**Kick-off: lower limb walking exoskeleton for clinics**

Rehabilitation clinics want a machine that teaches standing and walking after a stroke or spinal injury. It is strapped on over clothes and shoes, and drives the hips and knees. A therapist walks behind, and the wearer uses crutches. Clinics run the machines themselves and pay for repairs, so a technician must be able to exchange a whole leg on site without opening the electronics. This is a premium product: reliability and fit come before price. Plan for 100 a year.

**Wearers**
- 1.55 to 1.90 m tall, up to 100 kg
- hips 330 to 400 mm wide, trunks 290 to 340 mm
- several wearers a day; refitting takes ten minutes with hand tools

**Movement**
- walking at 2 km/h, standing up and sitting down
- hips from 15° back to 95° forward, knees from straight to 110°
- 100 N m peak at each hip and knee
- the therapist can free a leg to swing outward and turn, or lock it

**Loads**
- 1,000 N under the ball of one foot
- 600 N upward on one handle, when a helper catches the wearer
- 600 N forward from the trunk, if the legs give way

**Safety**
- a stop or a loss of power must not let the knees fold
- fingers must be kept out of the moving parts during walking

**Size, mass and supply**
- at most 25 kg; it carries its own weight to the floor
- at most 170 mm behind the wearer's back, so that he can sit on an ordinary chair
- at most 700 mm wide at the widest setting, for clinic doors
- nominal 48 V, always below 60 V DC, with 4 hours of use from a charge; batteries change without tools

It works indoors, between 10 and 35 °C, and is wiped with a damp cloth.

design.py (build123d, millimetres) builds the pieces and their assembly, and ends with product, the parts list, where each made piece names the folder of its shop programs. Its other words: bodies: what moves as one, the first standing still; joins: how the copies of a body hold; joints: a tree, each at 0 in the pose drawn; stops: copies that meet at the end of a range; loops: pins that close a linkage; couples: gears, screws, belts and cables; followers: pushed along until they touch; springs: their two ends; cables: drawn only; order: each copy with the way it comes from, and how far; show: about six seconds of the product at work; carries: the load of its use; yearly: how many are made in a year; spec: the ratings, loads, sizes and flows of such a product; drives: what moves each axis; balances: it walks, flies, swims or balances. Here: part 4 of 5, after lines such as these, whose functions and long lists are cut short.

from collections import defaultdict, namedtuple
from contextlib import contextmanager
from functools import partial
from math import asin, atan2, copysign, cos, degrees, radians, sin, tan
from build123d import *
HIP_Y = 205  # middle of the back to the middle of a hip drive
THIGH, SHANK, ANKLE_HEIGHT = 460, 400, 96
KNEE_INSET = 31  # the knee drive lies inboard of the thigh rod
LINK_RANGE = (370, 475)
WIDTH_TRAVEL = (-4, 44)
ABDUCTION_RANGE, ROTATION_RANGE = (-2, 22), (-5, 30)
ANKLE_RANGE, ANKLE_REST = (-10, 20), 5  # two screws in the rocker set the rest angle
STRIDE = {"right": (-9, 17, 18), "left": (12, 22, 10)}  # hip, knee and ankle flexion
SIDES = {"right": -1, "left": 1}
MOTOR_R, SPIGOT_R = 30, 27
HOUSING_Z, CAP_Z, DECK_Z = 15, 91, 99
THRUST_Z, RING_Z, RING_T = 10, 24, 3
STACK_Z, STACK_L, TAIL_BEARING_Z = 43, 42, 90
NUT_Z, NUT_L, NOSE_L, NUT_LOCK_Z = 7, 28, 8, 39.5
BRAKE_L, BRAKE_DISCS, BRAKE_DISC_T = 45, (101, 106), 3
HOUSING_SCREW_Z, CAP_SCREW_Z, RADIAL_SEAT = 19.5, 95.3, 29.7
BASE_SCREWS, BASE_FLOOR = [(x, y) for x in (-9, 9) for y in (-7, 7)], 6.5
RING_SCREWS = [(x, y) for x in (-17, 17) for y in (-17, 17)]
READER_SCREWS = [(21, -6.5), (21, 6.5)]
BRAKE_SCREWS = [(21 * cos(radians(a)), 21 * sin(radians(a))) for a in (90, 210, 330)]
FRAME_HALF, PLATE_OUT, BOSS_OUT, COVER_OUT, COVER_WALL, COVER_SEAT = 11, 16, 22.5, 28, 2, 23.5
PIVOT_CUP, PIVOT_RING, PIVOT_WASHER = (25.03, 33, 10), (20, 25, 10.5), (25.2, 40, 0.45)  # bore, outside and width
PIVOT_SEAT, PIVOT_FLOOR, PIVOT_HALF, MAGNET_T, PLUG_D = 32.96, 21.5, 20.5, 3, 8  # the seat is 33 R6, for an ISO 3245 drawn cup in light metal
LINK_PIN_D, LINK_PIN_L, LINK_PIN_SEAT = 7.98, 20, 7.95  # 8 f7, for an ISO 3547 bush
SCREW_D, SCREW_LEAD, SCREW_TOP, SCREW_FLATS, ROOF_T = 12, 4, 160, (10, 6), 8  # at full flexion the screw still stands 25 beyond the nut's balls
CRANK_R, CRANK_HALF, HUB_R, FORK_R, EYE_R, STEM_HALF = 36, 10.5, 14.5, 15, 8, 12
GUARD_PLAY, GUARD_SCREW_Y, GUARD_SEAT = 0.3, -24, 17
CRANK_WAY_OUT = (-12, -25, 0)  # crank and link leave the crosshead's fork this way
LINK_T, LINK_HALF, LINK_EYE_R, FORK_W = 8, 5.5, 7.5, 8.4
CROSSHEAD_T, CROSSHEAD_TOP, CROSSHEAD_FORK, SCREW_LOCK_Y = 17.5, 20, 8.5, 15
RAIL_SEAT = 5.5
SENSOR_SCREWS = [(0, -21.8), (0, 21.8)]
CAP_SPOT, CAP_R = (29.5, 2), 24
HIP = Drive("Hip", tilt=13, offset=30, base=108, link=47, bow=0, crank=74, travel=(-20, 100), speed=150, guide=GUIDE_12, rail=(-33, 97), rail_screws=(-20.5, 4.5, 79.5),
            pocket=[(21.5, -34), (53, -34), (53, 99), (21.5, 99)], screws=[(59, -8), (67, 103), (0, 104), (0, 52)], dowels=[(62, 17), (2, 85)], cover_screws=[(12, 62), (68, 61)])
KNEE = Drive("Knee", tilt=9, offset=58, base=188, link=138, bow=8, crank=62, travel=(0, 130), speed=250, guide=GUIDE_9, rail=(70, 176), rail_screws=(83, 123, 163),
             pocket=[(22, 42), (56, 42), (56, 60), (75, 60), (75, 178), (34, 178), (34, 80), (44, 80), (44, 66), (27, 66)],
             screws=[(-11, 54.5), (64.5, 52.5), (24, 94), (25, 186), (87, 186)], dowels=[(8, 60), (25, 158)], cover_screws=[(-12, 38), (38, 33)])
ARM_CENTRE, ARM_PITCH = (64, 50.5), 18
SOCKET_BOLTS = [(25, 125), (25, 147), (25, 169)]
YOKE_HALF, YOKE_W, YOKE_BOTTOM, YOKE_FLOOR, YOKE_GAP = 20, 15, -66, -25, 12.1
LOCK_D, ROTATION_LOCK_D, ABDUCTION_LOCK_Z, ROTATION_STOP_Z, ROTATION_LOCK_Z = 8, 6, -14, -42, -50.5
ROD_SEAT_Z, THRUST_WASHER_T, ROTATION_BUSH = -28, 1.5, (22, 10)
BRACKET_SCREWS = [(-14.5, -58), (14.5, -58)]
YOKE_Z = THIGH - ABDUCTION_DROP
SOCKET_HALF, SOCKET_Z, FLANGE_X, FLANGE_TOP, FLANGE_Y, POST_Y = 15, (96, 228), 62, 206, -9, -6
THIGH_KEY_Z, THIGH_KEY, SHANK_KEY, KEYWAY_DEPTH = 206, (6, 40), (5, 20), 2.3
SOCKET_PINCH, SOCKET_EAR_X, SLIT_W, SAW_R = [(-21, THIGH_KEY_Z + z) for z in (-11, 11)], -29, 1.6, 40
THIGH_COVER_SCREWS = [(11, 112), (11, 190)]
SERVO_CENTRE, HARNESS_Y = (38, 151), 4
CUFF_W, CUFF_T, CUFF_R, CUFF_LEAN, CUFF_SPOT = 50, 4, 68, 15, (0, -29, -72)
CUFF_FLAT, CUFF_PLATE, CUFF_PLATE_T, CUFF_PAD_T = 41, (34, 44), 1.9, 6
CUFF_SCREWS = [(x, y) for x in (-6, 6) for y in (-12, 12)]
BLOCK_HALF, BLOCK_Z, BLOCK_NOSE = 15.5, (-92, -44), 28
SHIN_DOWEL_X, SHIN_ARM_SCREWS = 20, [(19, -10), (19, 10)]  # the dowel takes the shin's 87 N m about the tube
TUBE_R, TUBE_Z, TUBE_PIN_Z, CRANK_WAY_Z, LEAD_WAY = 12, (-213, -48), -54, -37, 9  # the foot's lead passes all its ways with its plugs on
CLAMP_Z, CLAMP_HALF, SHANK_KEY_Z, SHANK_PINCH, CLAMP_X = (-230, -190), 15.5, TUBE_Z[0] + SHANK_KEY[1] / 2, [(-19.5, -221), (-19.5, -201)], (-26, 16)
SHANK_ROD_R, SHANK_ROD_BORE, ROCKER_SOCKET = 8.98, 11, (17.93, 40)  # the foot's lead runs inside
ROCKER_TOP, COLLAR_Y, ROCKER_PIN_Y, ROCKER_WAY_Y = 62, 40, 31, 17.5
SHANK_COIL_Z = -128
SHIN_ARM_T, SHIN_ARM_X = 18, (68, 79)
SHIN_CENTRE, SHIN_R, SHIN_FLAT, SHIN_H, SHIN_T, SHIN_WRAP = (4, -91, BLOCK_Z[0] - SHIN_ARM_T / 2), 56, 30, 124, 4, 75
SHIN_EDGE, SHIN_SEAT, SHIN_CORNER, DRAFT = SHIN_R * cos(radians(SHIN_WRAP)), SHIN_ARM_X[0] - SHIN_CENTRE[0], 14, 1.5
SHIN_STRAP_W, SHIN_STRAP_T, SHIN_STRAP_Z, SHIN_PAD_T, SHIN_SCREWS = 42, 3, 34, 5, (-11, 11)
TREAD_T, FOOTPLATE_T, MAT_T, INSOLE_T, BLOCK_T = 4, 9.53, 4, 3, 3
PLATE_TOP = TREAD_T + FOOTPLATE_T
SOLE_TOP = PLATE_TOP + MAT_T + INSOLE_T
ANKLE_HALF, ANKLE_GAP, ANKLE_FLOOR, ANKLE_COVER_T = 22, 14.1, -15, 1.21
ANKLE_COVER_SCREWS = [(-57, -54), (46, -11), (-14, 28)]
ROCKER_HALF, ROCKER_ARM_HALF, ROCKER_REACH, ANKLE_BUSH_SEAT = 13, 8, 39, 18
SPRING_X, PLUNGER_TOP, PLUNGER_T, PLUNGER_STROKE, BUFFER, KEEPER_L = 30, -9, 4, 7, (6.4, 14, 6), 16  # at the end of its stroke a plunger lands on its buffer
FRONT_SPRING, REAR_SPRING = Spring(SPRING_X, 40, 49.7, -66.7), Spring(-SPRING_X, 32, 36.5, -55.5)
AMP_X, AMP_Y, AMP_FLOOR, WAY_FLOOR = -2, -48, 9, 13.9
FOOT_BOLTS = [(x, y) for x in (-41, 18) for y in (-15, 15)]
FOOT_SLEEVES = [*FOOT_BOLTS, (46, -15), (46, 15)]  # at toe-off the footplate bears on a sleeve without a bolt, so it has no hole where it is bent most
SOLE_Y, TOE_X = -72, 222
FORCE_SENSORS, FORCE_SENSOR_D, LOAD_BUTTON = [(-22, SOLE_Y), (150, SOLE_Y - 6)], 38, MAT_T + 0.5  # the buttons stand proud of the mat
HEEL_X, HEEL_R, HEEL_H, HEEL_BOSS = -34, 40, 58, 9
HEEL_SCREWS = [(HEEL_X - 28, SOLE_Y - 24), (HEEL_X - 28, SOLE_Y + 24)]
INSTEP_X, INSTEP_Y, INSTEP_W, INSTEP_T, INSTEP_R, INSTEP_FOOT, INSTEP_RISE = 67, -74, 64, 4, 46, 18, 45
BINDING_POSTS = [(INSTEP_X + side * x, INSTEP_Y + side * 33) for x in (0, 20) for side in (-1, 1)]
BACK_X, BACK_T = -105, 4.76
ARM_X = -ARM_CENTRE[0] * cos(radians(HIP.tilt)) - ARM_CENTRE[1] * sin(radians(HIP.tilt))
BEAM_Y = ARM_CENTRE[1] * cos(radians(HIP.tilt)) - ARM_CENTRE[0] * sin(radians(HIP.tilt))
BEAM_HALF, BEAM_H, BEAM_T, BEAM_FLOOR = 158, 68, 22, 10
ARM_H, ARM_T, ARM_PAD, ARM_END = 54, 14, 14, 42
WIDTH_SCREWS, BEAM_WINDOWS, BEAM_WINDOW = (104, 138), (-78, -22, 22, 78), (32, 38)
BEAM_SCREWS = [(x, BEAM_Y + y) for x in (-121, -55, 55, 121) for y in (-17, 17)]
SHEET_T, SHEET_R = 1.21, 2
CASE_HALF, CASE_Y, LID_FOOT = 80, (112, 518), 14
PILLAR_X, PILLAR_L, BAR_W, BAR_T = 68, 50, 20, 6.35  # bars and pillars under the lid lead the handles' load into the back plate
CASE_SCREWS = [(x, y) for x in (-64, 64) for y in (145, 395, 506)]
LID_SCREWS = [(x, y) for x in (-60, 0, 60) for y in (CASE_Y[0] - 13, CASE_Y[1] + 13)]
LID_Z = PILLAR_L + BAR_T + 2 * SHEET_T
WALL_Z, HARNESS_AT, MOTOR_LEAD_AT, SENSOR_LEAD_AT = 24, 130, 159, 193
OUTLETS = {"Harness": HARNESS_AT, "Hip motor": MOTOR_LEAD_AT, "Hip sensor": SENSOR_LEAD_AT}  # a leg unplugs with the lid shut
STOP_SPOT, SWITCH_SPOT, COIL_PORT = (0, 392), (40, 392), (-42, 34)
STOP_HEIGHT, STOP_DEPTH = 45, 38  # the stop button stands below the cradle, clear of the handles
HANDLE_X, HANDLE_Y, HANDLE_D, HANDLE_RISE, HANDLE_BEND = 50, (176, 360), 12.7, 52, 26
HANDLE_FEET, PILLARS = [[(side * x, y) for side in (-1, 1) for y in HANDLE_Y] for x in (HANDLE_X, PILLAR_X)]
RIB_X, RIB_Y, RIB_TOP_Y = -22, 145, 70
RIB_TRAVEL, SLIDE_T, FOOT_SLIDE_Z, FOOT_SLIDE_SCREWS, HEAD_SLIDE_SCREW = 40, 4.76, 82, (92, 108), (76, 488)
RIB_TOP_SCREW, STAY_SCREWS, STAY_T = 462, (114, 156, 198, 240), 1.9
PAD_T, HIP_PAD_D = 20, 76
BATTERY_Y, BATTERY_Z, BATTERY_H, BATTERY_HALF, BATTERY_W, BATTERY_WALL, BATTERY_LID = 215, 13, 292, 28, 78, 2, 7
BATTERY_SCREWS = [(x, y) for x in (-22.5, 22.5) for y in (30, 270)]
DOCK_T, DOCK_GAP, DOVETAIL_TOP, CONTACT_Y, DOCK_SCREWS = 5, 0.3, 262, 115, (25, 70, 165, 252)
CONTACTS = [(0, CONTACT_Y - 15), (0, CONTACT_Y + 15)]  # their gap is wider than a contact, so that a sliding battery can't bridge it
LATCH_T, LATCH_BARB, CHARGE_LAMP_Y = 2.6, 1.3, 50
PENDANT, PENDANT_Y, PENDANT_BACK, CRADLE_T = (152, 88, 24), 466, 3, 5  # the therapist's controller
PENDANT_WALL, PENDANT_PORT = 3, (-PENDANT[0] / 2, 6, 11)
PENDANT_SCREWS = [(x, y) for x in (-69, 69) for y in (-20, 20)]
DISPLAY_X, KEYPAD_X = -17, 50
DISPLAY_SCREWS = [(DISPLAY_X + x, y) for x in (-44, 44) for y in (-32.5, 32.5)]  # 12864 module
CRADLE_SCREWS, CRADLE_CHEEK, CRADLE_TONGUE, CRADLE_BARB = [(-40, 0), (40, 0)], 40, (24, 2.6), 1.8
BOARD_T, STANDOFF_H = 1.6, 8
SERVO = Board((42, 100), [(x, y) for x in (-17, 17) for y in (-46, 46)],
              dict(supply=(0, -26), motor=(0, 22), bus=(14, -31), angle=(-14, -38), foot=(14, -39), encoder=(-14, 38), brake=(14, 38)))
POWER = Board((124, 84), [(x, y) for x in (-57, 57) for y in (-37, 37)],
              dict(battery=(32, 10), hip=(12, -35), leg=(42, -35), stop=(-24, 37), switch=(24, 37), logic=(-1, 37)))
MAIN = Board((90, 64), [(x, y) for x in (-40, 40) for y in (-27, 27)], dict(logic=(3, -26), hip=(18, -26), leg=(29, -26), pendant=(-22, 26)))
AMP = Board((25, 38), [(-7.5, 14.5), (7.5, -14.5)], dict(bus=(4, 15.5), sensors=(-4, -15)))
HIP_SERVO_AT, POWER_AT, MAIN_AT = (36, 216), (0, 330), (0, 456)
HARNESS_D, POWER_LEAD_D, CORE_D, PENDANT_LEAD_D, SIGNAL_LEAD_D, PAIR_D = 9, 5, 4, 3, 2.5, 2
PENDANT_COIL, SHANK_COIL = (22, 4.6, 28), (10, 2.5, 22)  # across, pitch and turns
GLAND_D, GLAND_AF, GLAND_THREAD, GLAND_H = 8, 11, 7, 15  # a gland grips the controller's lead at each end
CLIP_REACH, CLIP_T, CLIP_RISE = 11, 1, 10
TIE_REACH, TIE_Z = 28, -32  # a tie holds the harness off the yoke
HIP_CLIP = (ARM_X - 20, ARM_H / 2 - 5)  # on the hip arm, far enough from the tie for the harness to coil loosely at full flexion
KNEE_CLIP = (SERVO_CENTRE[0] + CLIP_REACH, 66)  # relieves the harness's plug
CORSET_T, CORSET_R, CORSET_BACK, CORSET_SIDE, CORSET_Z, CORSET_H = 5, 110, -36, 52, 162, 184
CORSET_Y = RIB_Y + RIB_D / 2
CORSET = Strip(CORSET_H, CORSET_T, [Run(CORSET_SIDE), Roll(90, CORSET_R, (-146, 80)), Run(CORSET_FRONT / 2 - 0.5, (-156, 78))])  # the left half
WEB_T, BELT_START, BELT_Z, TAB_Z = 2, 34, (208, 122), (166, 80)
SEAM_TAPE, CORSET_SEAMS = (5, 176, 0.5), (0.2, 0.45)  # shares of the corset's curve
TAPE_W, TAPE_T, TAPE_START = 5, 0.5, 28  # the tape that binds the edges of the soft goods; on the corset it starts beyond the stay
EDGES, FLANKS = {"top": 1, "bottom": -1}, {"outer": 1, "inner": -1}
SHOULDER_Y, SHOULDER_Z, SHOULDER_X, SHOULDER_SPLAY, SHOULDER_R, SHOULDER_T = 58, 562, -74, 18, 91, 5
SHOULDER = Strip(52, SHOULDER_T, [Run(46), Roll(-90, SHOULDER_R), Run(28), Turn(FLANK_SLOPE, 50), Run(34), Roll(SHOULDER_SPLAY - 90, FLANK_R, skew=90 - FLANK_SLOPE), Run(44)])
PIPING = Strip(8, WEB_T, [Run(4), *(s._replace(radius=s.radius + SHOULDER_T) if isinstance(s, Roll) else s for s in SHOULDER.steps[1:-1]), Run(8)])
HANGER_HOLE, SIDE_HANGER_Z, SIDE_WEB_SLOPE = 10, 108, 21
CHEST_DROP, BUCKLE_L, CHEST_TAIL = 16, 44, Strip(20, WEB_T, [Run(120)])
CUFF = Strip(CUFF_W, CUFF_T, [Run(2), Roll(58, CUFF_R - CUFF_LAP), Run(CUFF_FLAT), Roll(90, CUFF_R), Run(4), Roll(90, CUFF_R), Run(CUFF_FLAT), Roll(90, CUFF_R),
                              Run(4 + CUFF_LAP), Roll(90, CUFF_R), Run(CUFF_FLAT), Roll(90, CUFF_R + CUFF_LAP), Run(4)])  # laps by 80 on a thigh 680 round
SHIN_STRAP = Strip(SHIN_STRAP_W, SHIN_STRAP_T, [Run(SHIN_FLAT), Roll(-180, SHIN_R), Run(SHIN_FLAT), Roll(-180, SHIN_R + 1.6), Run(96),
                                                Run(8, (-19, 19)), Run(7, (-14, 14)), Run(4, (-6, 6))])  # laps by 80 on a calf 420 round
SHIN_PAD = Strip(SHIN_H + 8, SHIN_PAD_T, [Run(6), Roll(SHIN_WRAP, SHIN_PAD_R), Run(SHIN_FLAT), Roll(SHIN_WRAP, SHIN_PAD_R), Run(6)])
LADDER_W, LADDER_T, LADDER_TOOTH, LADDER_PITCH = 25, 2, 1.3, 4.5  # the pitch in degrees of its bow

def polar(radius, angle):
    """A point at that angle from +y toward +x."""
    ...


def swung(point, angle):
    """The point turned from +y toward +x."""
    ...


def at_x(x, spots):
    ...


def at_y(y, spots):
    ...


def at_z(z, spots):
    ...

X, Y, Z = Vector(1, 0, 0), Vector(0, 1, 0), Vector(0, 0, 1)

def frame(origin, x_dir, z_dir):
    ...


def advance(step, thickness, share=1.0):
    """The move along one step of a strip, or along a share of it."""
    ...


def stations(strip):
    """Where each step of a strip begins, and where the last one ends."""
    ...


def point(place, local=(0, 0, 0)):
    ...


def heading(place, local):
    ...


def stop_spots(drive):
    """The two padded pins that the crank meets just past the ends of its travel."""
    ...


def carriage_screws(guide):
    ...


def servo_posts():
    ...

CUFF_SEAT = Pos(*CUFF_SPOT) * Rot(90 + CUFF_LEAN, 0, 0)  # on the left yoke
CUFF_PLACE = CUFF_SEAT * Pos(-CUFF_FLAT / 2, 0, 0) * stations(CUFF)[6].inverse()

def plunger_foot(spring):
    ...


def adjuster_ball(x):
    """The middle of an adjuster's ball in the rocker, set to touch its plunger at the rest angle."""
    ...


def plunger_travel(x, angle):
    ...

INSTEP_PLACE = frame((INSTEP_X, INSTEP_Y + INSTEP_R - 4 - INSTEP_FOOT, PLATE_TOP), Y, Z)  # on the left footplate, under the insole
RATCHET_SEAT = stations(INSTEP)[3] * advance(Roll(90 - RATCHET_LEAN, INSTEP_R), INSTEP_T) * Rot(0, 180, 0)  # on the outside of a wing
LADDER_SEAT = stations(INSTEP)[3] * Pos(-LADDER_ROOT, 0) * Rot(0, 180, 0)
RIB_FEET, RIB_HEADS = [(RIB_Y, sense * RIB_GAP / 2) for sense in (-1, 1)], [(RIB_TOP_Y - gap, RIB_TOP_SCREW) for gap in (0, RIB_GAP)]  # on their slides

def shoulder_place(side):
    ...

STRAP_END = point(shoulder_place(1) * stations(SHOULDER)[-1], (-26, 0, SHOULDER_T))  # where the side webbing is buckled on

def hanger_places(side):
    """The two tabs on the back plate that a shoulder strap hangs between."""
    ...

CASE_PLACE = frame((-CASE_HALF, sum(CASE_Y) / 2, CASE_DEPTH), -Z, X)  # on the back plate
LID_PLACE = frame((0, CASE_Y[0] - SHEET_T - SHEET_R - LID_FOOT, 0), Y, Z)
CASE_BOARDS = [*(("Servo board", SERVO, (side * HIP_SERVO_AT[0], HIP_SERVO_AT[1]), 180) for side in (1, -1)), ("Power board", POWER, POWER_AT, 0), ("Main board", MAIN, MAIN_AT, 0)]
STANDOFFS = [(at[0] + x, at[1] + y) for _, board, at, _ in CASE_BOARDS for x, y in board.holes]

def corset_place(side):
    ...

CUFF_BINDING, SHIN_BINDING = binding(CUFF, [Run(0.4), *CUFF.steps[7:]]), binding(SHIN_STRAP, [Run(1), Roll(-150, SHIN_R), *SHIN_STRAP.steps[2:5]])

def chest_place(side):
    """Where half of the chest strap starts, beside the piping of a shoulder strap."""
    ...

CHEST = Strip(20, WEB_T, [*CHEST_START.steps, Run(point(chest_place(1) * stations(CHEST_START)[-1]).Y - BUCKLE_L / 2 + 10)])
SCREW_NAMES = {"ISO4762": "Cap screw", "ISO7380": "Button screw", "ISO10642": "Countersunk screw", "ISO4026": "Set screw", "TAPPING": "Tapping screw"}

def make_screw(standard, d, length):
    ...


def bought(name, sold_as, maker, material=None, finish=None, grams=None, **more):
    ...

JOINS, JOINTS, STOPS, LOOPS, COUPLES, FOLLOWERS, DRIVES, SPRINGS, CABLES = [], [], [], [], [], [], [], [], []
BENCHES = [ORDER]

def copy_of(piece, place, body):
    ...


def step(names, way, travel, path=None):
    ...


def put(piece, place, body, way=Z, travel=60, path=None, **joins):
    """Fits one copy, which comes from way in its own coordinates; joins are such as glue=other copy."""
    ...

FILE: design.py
def put_all(piece, places, body, way=Z, travel=30, **joins):
    names = [copy_of(piece, place, body) for place in places]
    step(names, heading(places[0], way), travel)
    JOINS.extend([name, other, kind] for name in names for kind, other in joins.items())
    return names


def put_unit(parts, way=Z, travel=60):
    """Fits the parts (piece, place, body) of one bought unit together."""
    names = [copy_of(*part) for part in parts]
    step(names, heading(parts[0][1], way), travel)
    return names


def put_bearing(name, place, shaft_body, housing_body, way=Z, travel=30):
    return put_unit([(f"{name} inner ring", place, shaft_body), (f"{name} outer ring", place, housing_body)], way, travel)


def facing(place, seats, out):
    return [place * Plane(origin=seat, z_dir=out).location for seat in seats]


def screw(standard, d, length, place, seats, out, body, finish="blackened steel"):
    """Drives screws whose heads bear on those seats and look toward out.

    Metal threads take medium threadlocker. Pegs, which aren't drawn tight, have a nylon patch; the clamps' screws stay dry.
    """
    size = f"{'' if standard == 'TAPPING' else 'M'}{d}x{length}"
    name = f"{SCREW_NAMES[standard]} {size}"
    bought(name, f"{standard} {size}", partial(make_screw, standard, d, length), finish=finish)
    return put_all(name, facing(place, seats, out), body, travel=length + 5)


@contextmanager
def group(name, way=Z, travel=100, path=None):
    """What is fitted inside is built aside, and then goes on as one."""
    BENCHES.append([])
    yield
    steps = BENCHES.pop()
    if BENCHES[-1]:
        BENCHES[-1].append({"group": name, "steps": steps})
        step(["@" + name], way, travel, path)
    else:
        BENCHES[-1].extend(steps)


def joint(name, kind, on, moves, place, axis, travel=None, **more):
    JOINTS.append({"name": name, "type": kind, "on": on, "moves": moves, "at": point(place), "axis": heading(place, axis), **({"range": list(travel)} if travel else {}), **more})


def stops(name, travel, *pairs):
    STOPS.extend({"joint": name, "at": end, "between": pair} for end, pair in zip(travel, pairs * 2))


def mirrored(vector, side):
    """A point or direction of the left side, on that side."""
    x, y, z = vector
    return Vector(x, side * y, z)


def flipped(side, thickness=0):
    """A flat piece of the left side, turned over for the right."""
    return Location() if side > 0 else Pos(0, 0, thickness) * Rot(180, 0, 0)


Leg = namedtuple("Leg", "hip hip_drive yoke thigh knee_drive shank rocker ankle sole")
HIP_HEIGHT = ANKLE_HEIGHT + THIGH * cos(radians(STRIDE["left"][0])) + SHANK * cos(radians(STRIDE["left"][2]))
TORSO = Pos(0, 0, HIP_HEIGHT)
BACK = TORSO * frame((BACK_X, 0, 0), -Y, -X)


def leg_frames(name):
    side, (hip_angle, knee_angle, ankle_angle) = SIDES[name], STRIDE[name]
    hip = TORSO * Pos(0, side * HIP_Y, 0)
    thigh = hip * Rot(0, -hip_angle, 0) * Pos(0, 0, -THIGH)
    knee = thigh * Pos(0, -side * KNEE_INSET, 0)
    shank = knee * Rot(0, knee_angle, 0)
    foot = shank * Pos(0, 0, -SHANK) * Rot(0, -ankle_angle, 0)
    upright = Plane.XZ.location
    return Leg(hip, hip * frame((0, 0, 0), -X, Y) * Rot(0, 0, -HIP.tilt), thigh * Pos(0, 0, YOKE_Z), thigh, knee * upright * Rot(0, 0, -KNEE.tilt), shank,
               shank * Pos(0, 0, -SHANK) * upright, foot * upright, foot * Pos(0, 0, -ANKLE_HEIGHT))


LEGS = {name: leg_frames(name) for name in SIDES}


def foot_raised(name):
    """A leg is adjusted with its foot off the floor."""
    return {f"{name} hip": 50 - STRIDE[name][0], f"{name} knee": 60 - STRIDE[name][1]}


def motor_place(drive, place):
    """The motor's leads leave toward the wearer's back."""
    return place * frame((drive.offset, drive.base, 0), X if drive is HIP else -X, Y)


def build_motor(drive, name, place, crosshead, case):
    """Builds a motor as a unit that can be run on the bench."""
    motor, rotor = motor_place(drive, place), f"{name} rotor"
    up = heading(motor, Z)
    put("Motor base", motor, case)
    with group(f"{name} spindle", up, 150):
        spindle = put("Spindle", motor, rotor)
        nut, ball_screw = put_unit([("Ball nut", motor, rotor), ("Ball screw", crosshead * Rot(-90, 0, 0), f"{name} crosshead")], -Z, 130)
        screw("ISO4026", 3, 4, motor, [(14, 0, NUT_LOCK_Z)], X, rotor)
        for z in (THRUST_Z, THRUST_Z + 7):
            inner, _ = put_bearing("Thrust bearing", motor * Pos(0, 0, z), rotor, case, travel=120)
            JOINS.append([inner, spindle, "press"])
        put("Spindle lock nut", motor, rotor, travel=110)
        put("Encoder ring", motor, rotor, travel=100, glue=spindle)
        magnets = put("Rotor", motor, rotor, travel=90, glue=spindle)
        inner, _ = put_bearing("Tail bearing", motor * Pos(0, 0, TAIL_BEARING_Z), rotor, case)
        JOINS.append([inner, spindle, "press"])
    put("Clamp ring", motor, case, travel=110)
    screw("ISO4762", 2.5, 8, motor, at_z(RING_Z + RING_T, RING_SCREWS), Z, case)
    put("Encoder reader", motor, case, travel=100)
    screw("ISO4762", 2, 5, motor, at_z(RING_Z + RING_T + 3, READER_SCREWS), Z, case)
    with group(f"{name} stator", up, 120):
        housing = put("Motor housing", motor, case)
        stator = put("Stator", motor, case, -Z, 90, glue=housing)
    for out in (Y, -Y):
        screw("ISO10642", 3, 8, motor, [out * RADIAL_SEAT + Z * HOUSING_SCREW_Z], out, case)
    if drive is KNEE:
        put_unit([("Brake body", motor, case), ("Brake disc", motor, rotor)])
        screw("ISO4762", 3, 50, motor, at_z(DECK_Z + BRAKE_L, BRAKE_SCREWS), Z, case)
    put(f"{drive.name} motor cap", motor, case)
    for out in (X, -X):
        screw("ISO10642", 3, 8, motor, [out * RADIAL_SEAT + Z * CAP_SCREW_Z], out, case)
    joint(rotor, "hinge", case, rotor, motor * Pos(0, 0, THRUST_Z + 7), Z)
    COUPLES.append({"follows": rotor, "drive": f"{name} crosshead", "ratio": -360 / SCREW_LEAD, "between": [nut, ball_screw], "unit": True})
    # 1 N m (2.6 peak) on a lead of 4 at 90 % pushes 1.4 kN (3.7), which makes the rating on a lever of 27. The hip has 26 to 36 from -10 degrees on,
    # the knee 27 to 36 from 5 to 100; the controller caps both at 100 N m. Straight, the knee has 88 N m; at the far ends, -20 and 130, there are 73 and 57.
    DRIVES.append({"joint": name, "by": [stator, magnets], "rated": 38, "peak": 100, "speed": drive.speed, "brake": drive is KNEE})


def build_drive(drive, name, place, angle, out, case, moving):
    """Builds a hip or knee drive at that flexion; out is the sense of its z that points outboard. Gives its crank and its inboard plate."""
    crank_place = place * Rot(0, 0, drive.tilt - angle)
    pin_x, pin_y = polar(CRANK_R, drive.crank + angle - drive.tilt)
    slant = degrees(asin((drive.offset - pin_x) / drive.link))
    link_place = place * Pos(pin_x, pin_y) * Rot(0, 0, -slant)
    crosshead = place * Pos(drive.offset, pin_y + drive.link * cos(radians(slant)))
    slide, rod, sideways, guide = f"{name} crosshead", f"{name} link", heading(place, Z), drive.guide
    outboard = place if out > 0 else place * Rot(0, 180, 0)

    case_frame = put(f"{drive.name} frame", place, case)
    with group(f"{name} motor", heading(place, Y), 120):
        build_motor(drive, name, place, crosshead, case)
    # The motor's pilot has 0.4 of play. These screws are drawn up again once the crosshead has centred the motor on its rail.
    screw("ISO7380", 4, 14, motor_place(drive, place), at_z(-ROOF_T, BASE_SCREWS), -Z, case)
    with group(f"{name} guide", path=[heading(place, Y * -11.3), sideways * 40]):
        put_unit([(f"{drive.name} rail", place * Pos(drive.offset, 0), case), (f"{drive.name} carriage", crosshead, slide)])
        head = put("Hip crosshead" if drive is HIP else "Crosshead", crosshead, slide, -X)
        screw("ISO4762", 3, 20 - guide.sunk, crosshead, at_x(guide.face - CROSSHEAD_T + guide.sunk, carriage_screws(guide)), -X, slide)
    screw("ISO4762", guide.screw, 10, place, [(drive.offset + guide.back + RAIL_SEAT, y, 0) for y in drive.rail_screws], X, case)
    screw("ISO4026", 4, 5, crosshead, [(0, SCREW_LOCK_Y, 10)], Z, slide)
    with group(f"{name} crank and link", path=[heading(place, CRANK_WAY_OUT), sideways * 50]):
        crank = put(f"{drive.name} crank", crank_place, moving)
        shaft = put("Pivot shaft", outboard, moving, Z * out, press=crank)
        put("Angle magnet", outboard * Pos(0, 0, PIVOT_HALF - MAGNET_T), moving, glue=shaft)
        if drive is KNEE:
            put("Knee guard", crank_place, moving, travel=30)
            screw("ISO7380", 3, 12, crank_place, [(GUARD_SEAT, GUARD_SCREW_Y, 0)], X, moving)
        with group(f"{name} bushed link", heading(link_place, Y), 40):
            bar = put(f"{drive.name} link", link_place, rod)
            put_all("Link bush", [link_place * Pos(0, y, -LINK_T / 2) for y in (0, drive.link)], rod, press=bar)
        put("Link pin", link_place * Pos(0, 0, -LINK_PIN_L / 2), moving, press=crank)
    put("Link pin", crosshead * Pos(0, 0, -LINK_PIN_L / 2), slide, press=head)
    put_all("Case dowel", [place * Pos(x, y, -15) for x, y in drive.dowels], case, travel=40, press=case_frame)
    plates = {}
    for sense in (-out, out):
        hand = "left" if sense * sideways.Y > 0 else "right"
        flank, floor = facing(place, [Z * sense * CRANK_HALF, Z * sense * PIVOT_FLOOR], Z * sense)
        put("Pivot bearing inner ring", flank, moving, travel=20, press=shaft)
        put("Pivot washer", flank, moving, travel=20)
        with group(f"{name} {hand} plate", sideways * sense, 40):
            plates[sense] = put(f"{drive.name} plate {hand}", place, case)
            put("Pivot bearing outer ring", floor * Pos(0, 0, -PIVOT_CUP[2]), case, -Z, 30, press=plates[sense])
        screw("ISO10642", 4, 12, place, at_z(sense * PLATE_OUT, drive.screws), Z * sense, case)
        if sense != out:
            for x, y in stop_spots(drive):
                put("Stop pin", place * Pos(x, y, -15), case, Z * out, glue=plates[sense])
                put("Stop pad", place * Pos(x, y), case, Z * out)
    put("Angle sensor", outboard * Pos(0, 0, BOSS_OUT), case)
    screw("ISO7380", 2.5, 6, outboard, at_z(BOSS_OUT + BOARD_T, SENSOR_SCREWS), Z, case)
    cover = put(f"{drive.name} cover {hand}", place, case, Z * out)
    screw("ISO7380", 3, 12, place, at_z(out * COVER_SEAT, drive.cover_screws), Z * out, case)
    if drive is HIP:
        put("Motor tongue", place, case, -X, 20, glue=case_frame)
        put("Round cap", facing(place, at_z(out * COVER_OUT, [CAP_SPOT]), Z * out)[0], case)
    else:
        put("Sensor plug", outboard * Pos(0, 0, COVER_OUT), case, glue=cover)
        put("Sensor plug", facing(outboard, [Z * -BOSS_OUT], -Z)[0], case, glue=plates[-out])

    joint(name, "hinge", case, moving, place, -Z, [end - angle for end in drive.travel])
    joint(slide, "slide", case, slide, crosshead * Pos(guide.back - guide.rail_height + 2, 0), Y)
    joint(rod, "hinge", moving, rod, link_place, Z)
    LOOPS.append({"between": [rod, slide], "at": point(crosshead), "axis": sideways})
    return crank, plates[-out]


def ankle_face(name, out, spot=(0, 0)):
    """The ankle's frame at that spot, with z outboard (1) or inboard (-1)."""
    return LEGS[name].ankle * Pos(*spot) * Rot(0, 180 if out == SIDES[name] else 0, 0)


def build_plunger(name, end, piece, size, housing):
    """A die spring, held at its preload by a plunger and a shoulder screw. Gives the plunger's joint and its copy."""
    foot, slide, bore = f"{name} foot", f"{name} {end} plunger", LEGS[name].ankle * frame((size.x, 0, 0), X, Y)
    pressed, seat = plunger_travel(size.x, STRIDE[name][2]), bore * Pos(0, 0, size.seat)
    buffer = put("Ankle buffer", seat, foot, travel=100, glue=housing)
    spring = put("Ankle spring" + (" eased" if not pressed else " pressed" if name == "right" else ""), seat, foot, travel=100)
    plunger = put(piece, bore * Pos(0, 0, -pressed), slide, travel=100)
    keeper = put("Plunger keeper", facing(bore, [Z * (plunger_foot(size) - pressed)], -Z)[0], slide)
    SPRINGS.append({"copy": spring, "from": [foot, point(seat)], "to": [slide, point(seat, Z * (size.fitted - pressed))]})
    travel = (-pressed, max(plunger_travel(size.x, angle) for angle in ANKLE_RANGE) - pressed)
    joint(slide, "slide", foot, slide, seat, -Z, travel)
    stops(slide, travel, [keeper, housing], [plunger, buffer])
    return slide, plunger

def build_foot(name):
    """Ankle, sole and binding, on the lower shank rod."""
    side, leg, foot, rod = SIDES[name], LEGS[name], f"{name} foot", f"{name} shank rod"
    ankle, sole = leg.ankle, leg.sole
    outboard, bay = ankle_face(name, 1), ankle_face(name, -1, (AMP_X, AMP_Y))

    def on_sole(z, spots):
        return [(x, side * y, z) for x, y in spots]

    housing = put("Ankle housing", ankle, foot)
    plungers = [build_plunger(name, "front", "Front plunger", FRONT_SPRING, housing), build_plunger(name, "rear", "Ankle plunger", REAR_SPRING, housing)]
    with group(f"{name} rocker", heading(ankle, Y), 70):
        rocker = put("Ankle rocker", leg.rocker, rod)
        for sense in (-1, 1):
            put("Ankle bush", facing(leg.rocker, [Z * sense * ROCKER_HALF], Z * -sense)[0], rod, -Z, press=rocker)
        shank_rod = put("Shank rod", leg.shank, rod, press=rocker)
        put("Rocker grommet", facing(leg.rocker, [(-ROCKER_HALF, ROCKER_WAY_Y, 0)], -X)[0], rod, travel=10, glue=rocker)
        screw("ISO4026", 4, 6, leg.rocker, [(-ROCKER_HALF, ROCKER_PIN_Y, 0)], -X, rod)
        adjusters = put_all("Ankle adjuster", facing(leg.rocker, at_z(0, [adjuster_ball(x) for x in (SPRING_X, -SPRING_X)]), Y), rod)
    FOLLOWERS.extend({"joint": slide, "between": [plunger, adjuster], "toward": -1} for (slide, plunger), adjuster in zip(plungers, adjusters))
    put("Ankle shaft", outboard, foot, -Z)
    put_all("Board spacer", [bay * Pos(x, y, AMP_FLOOR) for x, y in AMP.holes], foot)
    put("Foot amplifier", bay * Pos(0, 0, AMP_FLOOR + 3), foot)
    screw("ISO7380", 3, 10, bay, at_z(AMP_FLOOR + 3 + BOARD_T, AMP.holes), Z, foot)
    for sense in (-1, 1):
        put("Ankle cover", ankle * Pos(0, 0, ANKLE_HALF if sense > 0 else -ANKLE_HALF - ANKLE_COVER_T), foot, Z * sense)
        screw("ISO7380", 3, 6, ankle, at_z(sense * (ANKLE_HALF + ANKLE_COVER_T), ANKLE_COVER_SCREWS), Z * sense, foot)
    put("Round cap", outboard * Pos(0, 0, ANKLE_HALF + ANKLE_COVER_T), foot)
    put("Ankle block", sole * Pos(0, 0, PLATE_TOP), foot, -Z)
    put_all("Block sleeve", facing(sole, at_z(PLATE_TOP, FOOT_SLEEVES), Z), foot, -Z)
    with group(f"{name} sole", heading(sole, -Z), 150):
        plate = put("Footplate", sole * Pos(0, 0, TREAD_T) * flipped(side, FOOTPLATE_T), foot)
        put("Tread", sole * flipped(side, TREAD_T), foot, Z * -side, glue=plate)
        mat = put("Sensor mat", sole * Pos(0, 0, PLATE_TOP) * flipped(side, MAT_T), foot, Z * side, glue=plate)
        put_all("Force sensor", facing(sole, on_sole(PLATE_TOP, FORCE_SENSORS), Z), foot, glue=plate)
        middle = sole * Pos(INSTEP_X, side * INSTEP_Y)
        wings = [middle * Rot(0, 0, angle) * Pos(-INSTEP_X, -INSTEP_Y) * INSTEP_PLACE for angle in (0, 180)][::side]
        # The ladder strap runs from the inner wing through the ratchet on the outer one; released, both wings fold open.
        put("Instep pad", wings[1], foot)
        with group(f"{name} outer wing", heading(sole, Z), 110):
            put("Instep pad", wings[0], foot)
            put_unit([(piece, wings[0] * RATCHET_SEAT, foot) for piece in ("Ratchet buckle", "Instep strap")], Y)
            screw("ISO7380", 4, 8, wings[0] * RATCHET_SEAT, [Z * -INSTEP_T], -Z, foot)
        post = wings[1] * LADDER_SEAT * Pos(0, 0, -INSTEP_T) * Rot(180, 0, 0)
        put("Binding post", post, foot, path=[Z * 16, Y * 190])
        for seat in facing(sole, on_sole(PLATE_TOP + INSTEP_T, BINDING_POSTS), Z):
            put("Binding post", seat, foot, path=[Z * 16, X * 190])
        screw("ISO7380", 4, 14, sole, on_sole(TREAD_T, BINDING_POSTS), -Z, foot)
        put("Insole", sole * Pos(0, 0, SOLE_TOP - INSOLE_T) * flipped(side, INSOLE_T), foot, path=[Z * side * 10, X * 190], glue=mat)
        put("Heel cup", sole * Pos(HEEL_X, side * SOLE_Y, SOLE_TOP), foot)
        screw("TAPPING", 2.9, 19, sole, on_sole(TREAD_T, HEEL_SCREWS), -Z, foot)
        screw("ISO7380", 4, 6, wings[1] * LADDER_SEAT, [Z * LADDER_T], Z, foot)
    screw("ISO7380", 6, 20, sole, at_z(TREAD_T, FOOT_BOLTS), -Z, foot)
    travel = [end - STRIDE[name][2] for end in ANKLE_RANGE]
    joint(f"{name} ankle", "hinge", rod, foot, ankle, Z, travel, holds_by=[adjusters[0], plungers[0][1]], after=foot_raised(name))
    stops(f"{name} ankle", travel, *([adjuster, plunger] for (_, plunger), adjuster in zip(plungers[::-1], adjusters[::-1])))
    return shank_rod


def build_shank(name, crank):
    side, place, shank = SIDES[name], LEGS[name].shank, f"{name} shank"
    tube = put("Shank tube", place, shank, -Z, glue=crank)
    put("Shank lead", place * Pos(0, 0, SHANK_COIL_Z), shank, -Z, 170)
    put("Tube pin", place * frame((0, 15, TUBE_PIN_Z), X, -Y), shank, press=crank)
    put("Lead bush", facing(place, [(0, side * CRANK_HALF, CRANK_WAY_Z)], Y * side)[0], shank, travel=10, glue=crank)
    put("Shin dowel", place * Pos(SHIN_DOWEL_X, 0, BLOCK_Z[0] - 15), shank, -Z, press=crank)
    put("Shin arm", place * Pos(0, 0, SHIN_CENTRE[2]) * flipped(side), shank, Z * -side, 150)
    screw("ISO4762", 5, 30, place, at_z(BLOCK_Z[0] - SHIN_ARM_T, SHIN_ARM_SCREWS), -Z, shank)
    calf = place * Pos(SHIN_CENTRE[0], side * SHIN_CENTRE[1], SHIN_CENTRE[2])
    with group(f"{name} shin support", heading(place, -X), 100):
        shell = put("Shin shell", calf, shank)
        put("Shin plate", calf * frame((SHIN_SEAT - SHIN_T, 0, 0), Y, -X), shank)
        put("Shin pad", calf * frame((SHIN_R - SHIN_T, -SHIN_FLAT / 2, 0), Y, -X) * stations(SHIN_PAD)[2].inverse(), shank, heading(stations(SHIN_PAD)[2], Z), glue=shell)
        for sense in (-1, 1):
            start = calf * frame((SHIN_R, -side * SHIN_FLAT / 2, sense * SHIN_STRAP_Z), Y * side, X)
            with group(f"{name} {'upper' if sense > 0 else 'lower'} shin strap", heading(place, Z * sense), 60):
                band = put("Shin strap", start, shank, glue=shell)
                for edge in (-1, 1):
                    tape = start * stations(SHIN_STRAP)[2] * Pos(0, edge * (SHIN_STRAP_W - TAPE_W) / 2, SHIN_STRAP_T) * stations(SHIN_BINDING)[2].inverse()
                    put("Shin binding", tape, shank, Y * edge, 20, sew=band)
    screw("ISO7380", 5, 20, calf, [(SHIN_ARM_X[1] - SHIN_CENTRE[0], y, 0) for y in SHIN_SCREWS], X, shank, "stainless steel")
    with group(f"{name} foot", heading(place, -Z), 170):
        rod = build_foot(name)
        clamp = put("Shank clamp", place, shank, travel=150, clamp=tube)
        key = put("Shank key", place * frame((SHANK_ROD_R - KEYWAY_DEPTH + 0.03, 0, SHANK_KEY_Z), Z, X), shank, path=[X * 30, Z * 60])
    screw("ISO4026", 4, 6, place, [(0, CLAMP_HALF, SHANK_KEY_Z)], Y, shank)
    screw("ISO4762", 5, 16, place, at_y(8, SHANK_PINCH), Y, shank)
    travel = [length - SHANK for length in LINK_RANGE]
    joint(f"{name} shank length", "slide", shank, f"{name} shank rod", place * Pos(0, 0, TUBE_Z[0]), -Z, travel, holds_by=[clamp, rod], after=foot_raised(name))
    stops(f"{name} shank length", travel, [key, rod])


def build_thigh(name):
    """Knee drive, shank and foot under the thigh's telescope. Gives the thigh rod."""
    side, leg, thigh = SIDES[name], LEGS[name], f"{name} thigh"
    place, out = leg.thigh, Y * side
    crank, _ = build_drive(KNEE, f"{name} knee", leg.knee_drive, STRIDE[name][1], -side, thigh, f"{name} shank")
    with group(f"{name} telescope", heading(place, out), 50):
        socket = put(f"Thigh socket {name}", place, thigh)
        rod = put("Thigh rod", place, f"{name} thigh rod", travel=90)
        key = put("Thigh key", place, thigh, -X, 30)
        screw("ISO4762", 6, 30, place, at_y(side * SOCKET_HALF, SOCKET_PINCH), out, thigh, "stainless steel")
    screw("ISO10642", 6, 25, place, at_y(side * FLANGE_Y, [swung(p, KNEE.tilt) for p in SOCKET_BOLTS]), out, thigh)
    put("Servo board", knee_servo(name), thigh)
    screw("ISO7380", 3, 8, place, at_y(side * (POST_Y + BOARD_T), servo_posts()), out, thigh)
    clip = place * frame(*at_y(side * (PLATE_OUT - KNEE_INSET), [KNEE_CLIP]), Z * -side, out)
    put("Clip spacer", clip, thigh)
    put("Harness clip", clip * Pos(0, 0, CLIP_RISE), thigh)
    screw("ISO7380", 3, 16, clip, [Z * (CLIP_RISE + 2 * CLIP_T)], Z, thigh)
    put(f"Thigh cover {name}", place, thigh, out)
    screw("ISO7380", 3, 6, place, at_y(side * (SOCKET_HALF + COVER_WALL), THIGH_COVER_SCREWS), out, thigh)
    travel = [length - THIGH for length in LINK_RANGE]
    joint(f"{name} thigh length", "slide", f"{name} thigh rod", thigh, place * Pos(0, 0, THIGH_KEY_Z), -Z, travel, holds_by=[socket, rod], after=foot_raised(name))
    stops(f"{name} thigh length", travel, [key, rod])
    build_shank(name, crank)
    return rod


def knee_servo(name):
    side = SIDES[name]
    return LEGS[name].thigh * frame((SERVO_CENTRE[0], side * POST_Y, SERVO_CENTRE[1]), X * -side, Y * side)


def clip_place(name):
    """On the hip arm's inboard face; the harness runs along its x."""
    side = SIDES[name]
    return LEGS[name].hip * Pos(0, 0, BEAM_Y) * frame(*at_y(-side * (PLATE_OUT + ARM_PAD), [HIP_CLIP]), X * side, Y * -side)


def build_leg(name):
    side, leg, case, crank_body, yoke_body = SIDES[name], LEGS[name], f"{name} hip case", f"{name} hip crank", f"{name} yoke"
    place, out = leg.yoke, Y * side
    with group(f"{name} leg", heading(TORSO, out), 140):
        crank, inner_plate = build_drive(HIP, f"{name} hip", leg.hip_drive, STRIDE[name][0], side, case, crank_body)
        arm = put("Hip arm", TORSO * Pos(0, 0, BEAM_Y) * flipped(side), case, -Y)
        screw("ISO4762", 8, 35, leg.hip, [(ARM_X, -side * (PLATE_OUT + ARM_PAD), BEAM_Y + k * ARM_PITCH) for k in (-1, 0, 1)], -out, case)
        boss = facing(leg.hip, [out * -BOSS_OUT], -out)[0]
        cushion = put("Hip pad", boss, case, glue=inner_plate)
        put("Hip pad welt", boss * Pos(0, 0, PAD_T - 5), case, travel=20, glue=cushion)
        put("Harness clip", clip_place(name), case)
        screw("ISO7380", 3, 6, clip_place(name), [Z * 2 * CLIP_T], Z, case)
        along_pin = place * Rot(0, 90, 0)
        put("Abduction bush", along_pin * Pos(0, 0, -10), crank_body, Z, 30, press=crank)
        with group(f"{name} bushed yoke", heading(place, -Z), 50):
            yoke = put(f"Yoke {name}", place, yoke_body)
            for z in (ROD_SEAT_Z - ROTATION_BUSH[1], YOKE_BOTTOM):
                put("Rotation bush", place * Pos(0, 0, z), yoke_body, -Z, press=yoke)
            put("Thrust washer", place * Pos(0, 0, ROD_SEAT_Z - THRUST_WASHER_T), yoke_body, -Z)
        put("Cable tie", place * Pos(YOKE_HALF + TIE_REACH, 0, TIE_Z), yoke_body, X, 10, press=yoke)
        put("Abduction pin", along_pin, yoke_body)
        put("Abduction nut", facing(place, [X * -YOKE_HALF], -X)[0], yoke_body, travel=12)
        with group(f"{name} thigh", heading(place, -Z), 60):
            rod = build_thigh(name)
        # A hardened pin through the rod works in a window on each side: it ends the rotation and keeps the leg in the yoke.
        stop = put("Stop pin", facing(place, [(0, -side * YOKE_W, ROTATION_STOP_Z)], out)[0], f"{name} thigh rod", press=rod)
        inboard = place if side > 0 else place * Rot(0, 0, 180)
        put("Cuff bracket", inboard, yoke_body, -Y)
        screw("ISO4762", 4, 12, inboard, at_y(-YOKE_W - 5, BRACKET_SCREWS), -Y, yoke_body)
        with group(f"{name} cuff", heading(inboard * CUFF_PLACE, -Z), 60):
            cuff, outside = put("Thigh cuff", inboard * CUFF_PLACE, yoke_body), [inboard * CUFF_PLACE * station * Pos(0, 0, -TAPE_T) for station in stations(CUFF)]
            for edge in (-1, 1):
                put("Cuff binding", outside[7] * Pos(-CUFF_BINDING.steps[0].length, edge * (CUFF_W - TAPE_W) / 2), yoke_body, Y * edge, 20, sew=cuff)
            for run in (8, 12):
                put("Cuff seam", outside[run] * Pos(2, 0), yoke_body, -Z, 20, sew=cuff)
        inside = inboard * CUFF_SEAT * Pos(0, 0, CUFF_T)
        plate = put("Cuff plate", inside, yoke_body, Y)
        screw("TAPPING", 3.5, 13, inside, at_z(CUFF_PLATE_T, CUFF_SCREWS), Z, yoke_body)
        put("Cuff pad", inside * Pos(0, 0, CUFF_PLATE_T), yoke_body, path=[Z * 30, Y * 60], glue=plate)
        for motion, pin, z in (("abduction", "Lock pin", ABDUCTION_LOCK_Z), ("rotation", "Rotation pin", ROTATION_LOCK_Z)):  # drawn from behind, away from the harness
            lock, seat = f"{name} {motion} lock", facing(place, [(-YOKE_HALF, 0, z)], -X)[0]
            put(pin, seat, lock, travel=46)
            joint(lock, "slide", yoke_body, lock, seat, Z, (0, 46), loose=True)
    seats = [(-side * x, BEAM_Y) for x in WIDTH_SCREWS]
    put_all("Width washer", facing(BACK, at_z(BEAM_FLOOR + ARM_T, seats), Z), "torso")
    near, far = screw("ISO4762", 8, 25, BACK, at_z(BEAM_FLOOR + ARM_T + 1.6, seats), Z, "torso")
    for outlet, y in OUTLETS.items():
        put(f"{outlet} plug", facing(BACK, [(-side * CASE_HALF, y, WALL_Z)], X * -side)[0], "torso", travel=15)
    # The width is set before the wearer gets in, with the robot on its chair and the weight off its legs.
    joint(f"{name} hip width", "slide", "torso", case, BACK * Pos(*seats[0], BEAM_FLOOR + ARM_T / 2), X * -side, WIDTH_TRAVEL, holds_by=["Pelvis beam-1", arm])
    stops(f"{name} hip width", WIDTH_TRAVEL, [far, arm], [near, arm])
    joint(f"{name} abduction", "hinge", crank_body, yoke_body, place, X * side, ABDUCTION_RANGE, after={f"{name} abduction lock": 46, **foot_raised(name)})
    stops(f"{name} abduction", ABDUCTION_RANGE, [crank, yoke])
    joint(f"{name} rotation", "hinge", yoke_body, f"{name} thigh rod", place * Pos(0, 0, ROTATION_STOP_Z), Z * side, ROTATION_RANGE,
          after={f"{name} rotation lock": 46, **foot_raised(name)})
    stops(f"{name} rotation", ROTATION_RANGE, [stop, yoke])


def battery_place(side):
    return BACK * frame((-side * (CASE_HALF + DOCK_T + DOCK_GAP), BATTERY_Y, BATTERY_Z), Z * side, X * -side)


PENDANT_PLACE = BACK * Pos(0, PENDANT_Y, LID_Z + CRADLE_T)
COIL_PLACE = TORSO * Plane(origin=(-76, 128, 452), x_dir=-X, z_dir=(0, 0.42, -1)).location


def put_gland(place, seat, out, wall):
    put("Cable gland", facing(place, [seat], out)[0], "torso", travel=20)
    put("Gland nut", facing(place, [Vector(seat) - out * wall], -out)[0], "torso", travel=15)


def build_backpack():
    put("Back plate", BACK * Pos(0, 0, -BACK_T), "torso")
    put("Pelvis beam", BACK, "torso")
    screw("ISO10642", 5, 14, BACK, at_z(-BACK_T, BEAM_SCREWS), -Z, "torso")
    face = TORSO * frame((BACK_X + BACK_T, 0, 0), Y, X)
    for name, side in SIDES.items():
        foot = face * Pos(0, FOOT_SLIDE_Z) * Rot(0, 0, 90 - 90 * side)
        with group(f"{name} ribs", heading(TORSO, X)):
            put("Foot slide", foot, "torso")
            for rib in ("Rear", "Side"):
                put(f"{rib} rib {name}", TORSO, "torso", X)
            screw("ISO10642", 5, 14, foot, at_z(0, RIB_FEET), -Z, "torso")
            put(f"Head slide {name}", face, "torso", -Z, 20)
            screw("ISO10642", 4, 12, face, [(side * x, y, 0) for x, y in RIB_HEADS], -Z, "torso")
        for place, seats, out in ((foot, [(x, 0, -BACK_T) for x in FOOT_SLIDE_SCREWS], -Z), (face, [(side * HEAD_SLIDE_SCREW[0], HEAD_SLIDE_SCREW[1], SLIDE_T)], Z)):
            put_all("Hanger washer", facing(place, seats, out), "torso", travel=15)
            screw("ISO7380", 4, 10, place, [Vector(seat) + out for seat in seats], out, "torso")
    with group("case", heading(BACK, Z)):
        case = put("Case", BACK * CASE_PLACE, "torso")
        put_all("Standoff", facing(BACK, at_z(0, STANDOFFS), Z), "torso", -Z, press=case)
        for out in (X, -X):
            inside = out * (CASE_HALF - SHEET_T)
            put_all("Clinch nut", facing(BACK, [inside + Vector(0, BATTERY_Y + y, BATTERY_Z) for y in DOCK_SCREWS], -out), "torso", press=case)
            for outlet, y in OUTLETS.items():
                put(f"{outlet} socket", facing(BACK, [out * CASE_HALF + Vector(0, y, WALL_Z)], out)[0], "torso")
                put("Panel nut", facing(BACK, [inside + Vector(0, y, WALL_Z)], -out)[0], "torso", travel=20)
    screw("ISO7380", 4, 6, BACK, at_z(SHEET_T, CASE_SCREWS), Z, "torso")
    put_all("Handle pillar", facing(BACK, at_z(SHEET_T, PILLARS), Z), "torso", travel=60)
    screw("ISO10642", 5, 14, BACK, at_z(-BACK_T, PILLARS), -Z, "torso")
    for piece, _, at, angle in CASE_BOARDS:
        put(piece, BACK * Pos(*at, STANDOFF_H) * Rot(0, 0, angle), "torso")
    screw("ISO7380", 3, 6, BACK, at_z(STANDOFF_H + BOARD_T, STANDOFFS), Z, "torso")
    with group("lid", heading(BACK, Z)):
        lid, under = put("Case lid", BACK * LID_PLACE, "torso"), LID_Z - SHEET_T
        put_all("Clinch nut", facing(BACK, [(x, PENDANT_Y + y, under) for x, y in CRADLE_SCREWS], -Z), "torso", press=lid)
        put_gland(BACK, (COIL_PORT[0], CASE_Y[1] + SHEET_T, COIL_PORT[1]), Y, SHEET_T)
        for piece, nut, spot in (("Stop button", "Stop button nut", STOP_SPOT), ("Power switch", "Panel nut", SWITCH_SPOT)):
            put(piece, BACK * Pos(*spot, LID_Z), "torso")
            put(nut, facing(BACK, [(*spot, under)], -Z)[0], "torso")
        put_all("Handle", [BACK * Pos(side * HANDLE_X, 0, LID_Z) for side in (-1, 1)], "torso")
        put_all("Handle bar", [BACK * Pos(0, y, under - BAR_T) for y in HANDLE_Y], "torso", -Z, 60)
        screw("ISO7380", 5, 16, BACK, at_z(under - BAR_T, HANDLE_FEET), -Z, "torso")
        put("Controller cradle", BACK * Pos(0, PENDANT_Y, LID_Z), "torso")
        screw("ISO7380", 3, 8, BACK, [(x, PENDANT_Y + y, LID_Z + CRADLE_T - 2) for x, y in CRADLE_SCREWS], Z, "torso")
    screw("ISO7380", 4, 6, BACK, at_z(SHEET_T, LID_SCREWS), Z, "torso")
    screw("ISO7380", 5, 16, BACK, at_z(LID_Z, PILLARS), Z, "torso")
    for side in SIDES.values():
        place = battery_place(side)
        dock = put("Battery dock", place, "torso")
        screw("ISO7380", 3, 8, place, [(0, y, -1.3) for y in DOCK_SCREWS], Z, "torso")
        put_all("Dock contact", facing(place, at_z(2 - DOCK_T - DOCK_GAP, CONTACTS), Z), "torso", glue=dock)


def fit_batteries_and_controller():
    for number, (name, side) in enumerate(SIDES.items(), 1):
        place = battery_place(side)
        with group(f"{name} battery", heading(place, Y), 320):
            lid = put("Battery lid", place, "torso", snap=f"Battery dock-{number}")
            put_all("Battery contact", facing(place, at_z(3.8, CONTACTS), Z), "torso", glue=lid)
            put("Cell pack", place, "torso", glue=lid)
            shell = put("Battery shell", place, "torso", travel=80)
            put("Charge lamp", place * Pos(0, CHARGE_LAMP_Y, BATTERY_W), "torso", glue=shell)
            screw("TAPPING", 2.9, 9.5, place, at_z(4, BATTERY_SCREWS), -Z, "torso")
    with group("controller", heading(BACK, Y), 100):
        place, seat = PENDANT_PLACE, PENDANT[2] - 10.3
        shell = put("Controller shell", place, "torso")
        put_gland(place, PENDANT_PORT, -X, PENDANT_WALL)
        put("Keypad", place * Pos(KEYPAD_X, 8, PENDANT[2]), "torso", glue=shell)
        put("Display", place * Pos(DISPLAY_X, 0, seat), "torso", -Z)
        screw("TAPPING", 2.9, 9.5, place, at_z(seat - 1.6, DISPLAY_SCREWS), -Z, "torso")
        put("Controller back", place, "torso", -Z, snap="Controller cradle-1")
        screw("TAPPING", 2.9, 9.5, place, at_z(0, PENDANT_SCREWS), -Z, "torso")


def sew_seams(half, name):
    side = SIDES[name]
    for share in CORSET_SEAMS:
        put("Seam tape", TORSO * corset_place(side) * stations(CORSET)[1] * advance(CORSET.steps[1], CORSET_T, share) * Rot(180, 0, 0) * Pos(0, side * 7), "torso", sew=half)
    for edge, sense in EDGES.items():
        put(f"Corset {edge} binding {name}", TORSO * corset_place(side) * Pos(TAPE_START, side * sense * (CORSET_H - TAPE_W) / 2, -TAPE_T), "torso", X, 120, sew=half)

def fit_soft_goods():
    sacral, _ = [put(piece, BACK * Pos(0, 0, -BACK_T - PAD_T), "torso", -Z, 120, glue="Back plate-1") for piece in ("Sacral pad", "Back pad")]
    put("Sacral binding", BACK * Pos(0, 0, -BACK_T - PAD_T - TAPE_T), "torso", -Z, 120, glue=sacral)
    front = TORSO * frame((CORSET_BACK + CORSET_SIDE + CORSET_R + CORSET_T, 0, 0), Y, X)
    # The corset opens in front: belts and tabs are sewn to the right half and close on the left one with hook-and-loop tape, which isn't drawn
    left_half = put("Corset left", TORSO * corset_place(1), "torso", X, 120)
    sew_seams(left_half, "left")
    with group("corset", heading(TORSO, X), 200):
        corset = put("Corset right", TORSO * corset_place(-1), "torso")
        sew_seams(corset, "right")
        for belt_z, tab_z, sense in zip(BELT_Z, TAB_Z, (-1, 1)):
            belt = put("Corset belt", TORSO * corset_place(1) * Pos(BELT_START, belt_z - CORSET_Z, -WEB_T), "torso", X, 160, sew=corset)
            for side in SIDES.values():
                put("Belt loop", TORSO * corset_place(side) * Pos(BELT_START + 1, side * (belt_z - CORSET_Z), -WEB_T) * Rot(180, 0, 0), "torso", sew=belt)
            put("D ring", front * Pos(28, belt_z, WEB_T), "torso", sew=belt)
            tab = put("Pull tab", front * Pos(0, tab_z, 0), "torso", sew=corset)
            put("D ring", front * Pos(sense * 26, tab_z, WEB_T) * Rot(0, 0, 90 - 90 * sense), "torso", sew=tab)
    chest_straps = []
    for name, side in SIDES.items():
        liner = TORSO * frame((CORSET_BACK + CORSET_SIDE - 5, side * CORSET_Y, CORSET_Z + 8), -X, Y * -side)
        put("Rib pad", liner, "torso", travel=20, sew=left_half if side > 0 else corset)
        put("Corset stay", TORSO * frame((RIB_X, side * (CORSET_Y + CORSET_T), 0), X * -side, Y * side), "torso", travel=8)
        screw("ISO7380", 4, 16, TORSO, [(RIB_X, side * (CORSET_Y + CORSET_T + STAY_T), z) for z in STAY_SCREWS], Y * side, "torso", "stainless steel")
        upper, lower = hanger_places(side)
        hanger, tab = [put("Strap hanger", TORSO * place, "torso", -Z, 20) for place in (upper, lower)]
        eyes = [point(place, X * HANGER_HOLE) for place in (upper, lower)]
        put_all("Hanger washer", facing(TORSO, eyes, X), "torso", travel=15)
        screw("ISO7380", 4, 8, TORSO, [eye + X for eye in eyes], X, "torso")
        place = TORSO * shoulder_place(side)
        flank = TORSO * Pos(STRAP_END.X, side * STRAP_END.Y, STRAP_END.Z) * Rot(0, SIDE_WEB_SLOPE, 0) * frame((0, 0, 0), -Z, Y * side)
        with group(f"{name} shoulder strap", heading(TORSO, Y * side), 80):
            band = put(f"Shoulder strap {name}", place, "torso", sew=hanger)
            for edge, sense in FLANKS.items():
                put(f"Strap {edge} binding {name}", place * Pos(0, side * sense * (SHOULDER.width - TAPE_W) / 2, SHOULDER_T), "torso", X, sew=band)
            crest = place * Pos(SHOULDER.steps[0].length - PIPING.steps[0].length, 0, SHOULDER_T)
            piping = put(f"Strap piping {name}", crest, "torso", X, sew=band)
            put("Strap sleeve", crest * Pos(0, 0, WEB_T), "torso", sew=piping)
        webbing = put("Side webbing", flank, "torso", sew=band)
        JOINS.append([webbing, tab, "sew"])
        put("Ladder lock", flank * Pos(8, 0, WEB_T), "torso", sew=webbing)
        put("Ladder lock", TORSO * Pos(SHOULDER_X + 6, side * SHOULDER_Y, SHOULDER_Z + SHOULDER_T + WEB_T), "torso", sew=hanger)
        chest_straps.append(put("Chest strap", TORSO * chest_place(side), "torso", sew=band))
        put("Chest slider", TORSO * chest_place(side) * Pos(-1, 0, WEB_T), "torso", sew=chest_straps[-1])
    middle = TORSO * chest_place(1) * stations(CHEST)[-1]
    put("Chest strap tail", middle * Pos(-24, -4, WEB_T) * Rot(0, 0, 104), "torso", sew=chest_straps[-1])
    buckle = put("Chest buckle", middle * Pos(BUCKLE_L / 2 - 10, 0, WEB_T), "torso")
    JOINS.extend([buckle, half, "sew"] for half in chest_straps)


build_backpack()
fit_soft_goods()
for leg_name in SIDES:
    build_leg(leg_name)
fit_batteries_and_controller()


# ---------------------------------------------------------------- Wiring
def via(body, place, *stations, side=1):
    """Stations of a cable on that body: points, or (point, direction), in the coordinates of place; side -1 mirrors their y."""
    found = []
    for station in stations:
        at, way = station if len(station) == 2 else (station, None)
        at, way = (v and mirrored(v, side) for v in (at, way))
        found.append((body, point(place, at), way and heading(place, way)))
    return found


def cable(d, *runs):
    """A cable through those runs of stations; where none is given, its direction follows from its neighbours."""
    stations, through = [station for run in runs for station in run], []
    for k, (body, at, way) in enumerate(stations):
        if way is None:
            before, after = at - stations[k - 1][1], stations[k + 1][1] - at
            way = before / before.length ** 2 + after / after.length ** 2
        through.append([body, at, way.normalized()])
    CABLES.append({"d": d, "finish": "black rubber", "through": through})


def backward(run):
    return [(body, at, way and -way) for body, at, way in reversed(run)]


def socket(body, place, board, name, side=1, way=-Z):
    """A cable's end, down in an upright socket; side -1 takes the twin of a pair."""
    x, y = board.sockets[name]
    return via(body, place, ((side * x, y, BOARD_T), way))


def edge_socket(body, place, name, d):
    """A cable's end in a servo board's supply or motor socket, which lie flat."""
    x, y = SERVO.sockets[name]
    return via(body, place, *(((x, y + copysign(out, y), BOARD_T + d / 2 + 0.5), Y * copysign(1, -y)) for out in (14, 0)))


def motor_lead(body, place, radius, z, y=0):
    """Out through the wall of a motor."""
    return via(body, place, ((radius, y, z), X), ((MOTOR_R + 1, y, z), X))


POWER_PLACE, MAIN_PLACE = BACK * Pos(*POWER_AT, STANDOFF_H), BACK * Pos(*MAIN_AT, STANDOFF_H)


def wire_case():
    cable(SIGNAL_LEAD_D, via("torso", BACK, ((STOP_SPOT[0] - 10, STOP_SPOT[1], LID_Z - STOP_DEPTH + 6), -X)), socket("torso", POWER_PLACE, POWER, "stop"))
    cable(PAIR_D, via("torso", BACK, ((*SWITCH_SPOT, LID_Z - 26), -Z), ((32, 380, 22), (-0.6, -1, -0.1))), socket("torso", POWER_PLACE, POWER, "switch"))
    cable(SIGNAL_LEAD_D, backward(socket("torso", POWER_PLACE, POWER, "logic")), via("torso", BACK, (-1, 378, 18), (0, 397, 15), (1, 419, 18)), socket("torso", MAIN_PLACE, MAIN, "logic"))
    for side in SIDES.values():
        for pole in (-1.3, 1.3):
            cable(1, via("torso", battery_place(side), *(((pole, CHARGE_LAMP_Y, z), -Z) for z in (BATTERY_W - 8, BATTERY_LID + 1))))
    (x, z), (across, pitch, turns) = COIL_PORT, PENDANT_COIL
    coil = [(*polar((across - PENDANT_LEAD_D) / 2, 90 * k), pitch * k / 4) for k in range(4 * turns + 1)]
    cable(PENDANT_LEAD_D, backward(socket("torso", MAIN_PLACE, MAIN, "pendant")),
          via("torso", BACK, ((-32, 490, 30), (-1, 1, 0.5)), ((x, CASE_Y[1] - GLAND_THREAD, z), Y), ((x, CASE_Y[1] + GLAND_H + 3, z), Y)), via("torso", TORSO, (-118, 90, 554), (-84, 110, 516)),
          via("torso", COIL_PLACE, (-10, -10, -28), (-13, -2, -6), *coil, (13, 0, pitch * turns + 5), (22, -17, pitch * turns + 19)), via("torso", TORSO, (-130, 186, 304), (-166, 164, 350), (-178, 126, 446)),
          via("torso", PENDANT_PLACE, *((Vector(PENDANT_PORT) + X * reach, X) for reach in (-GLAND_H - 1, 19))))
    cable(0.3, via("torso", PENDANT_PLACE, ((KEYPAD_X, 0, PENDANT[2]), -Z), ((KEYPAD_X - 10, 0, 11.5), -X), ((DISPLAY_X + 42, 0, 11.9), -X)))
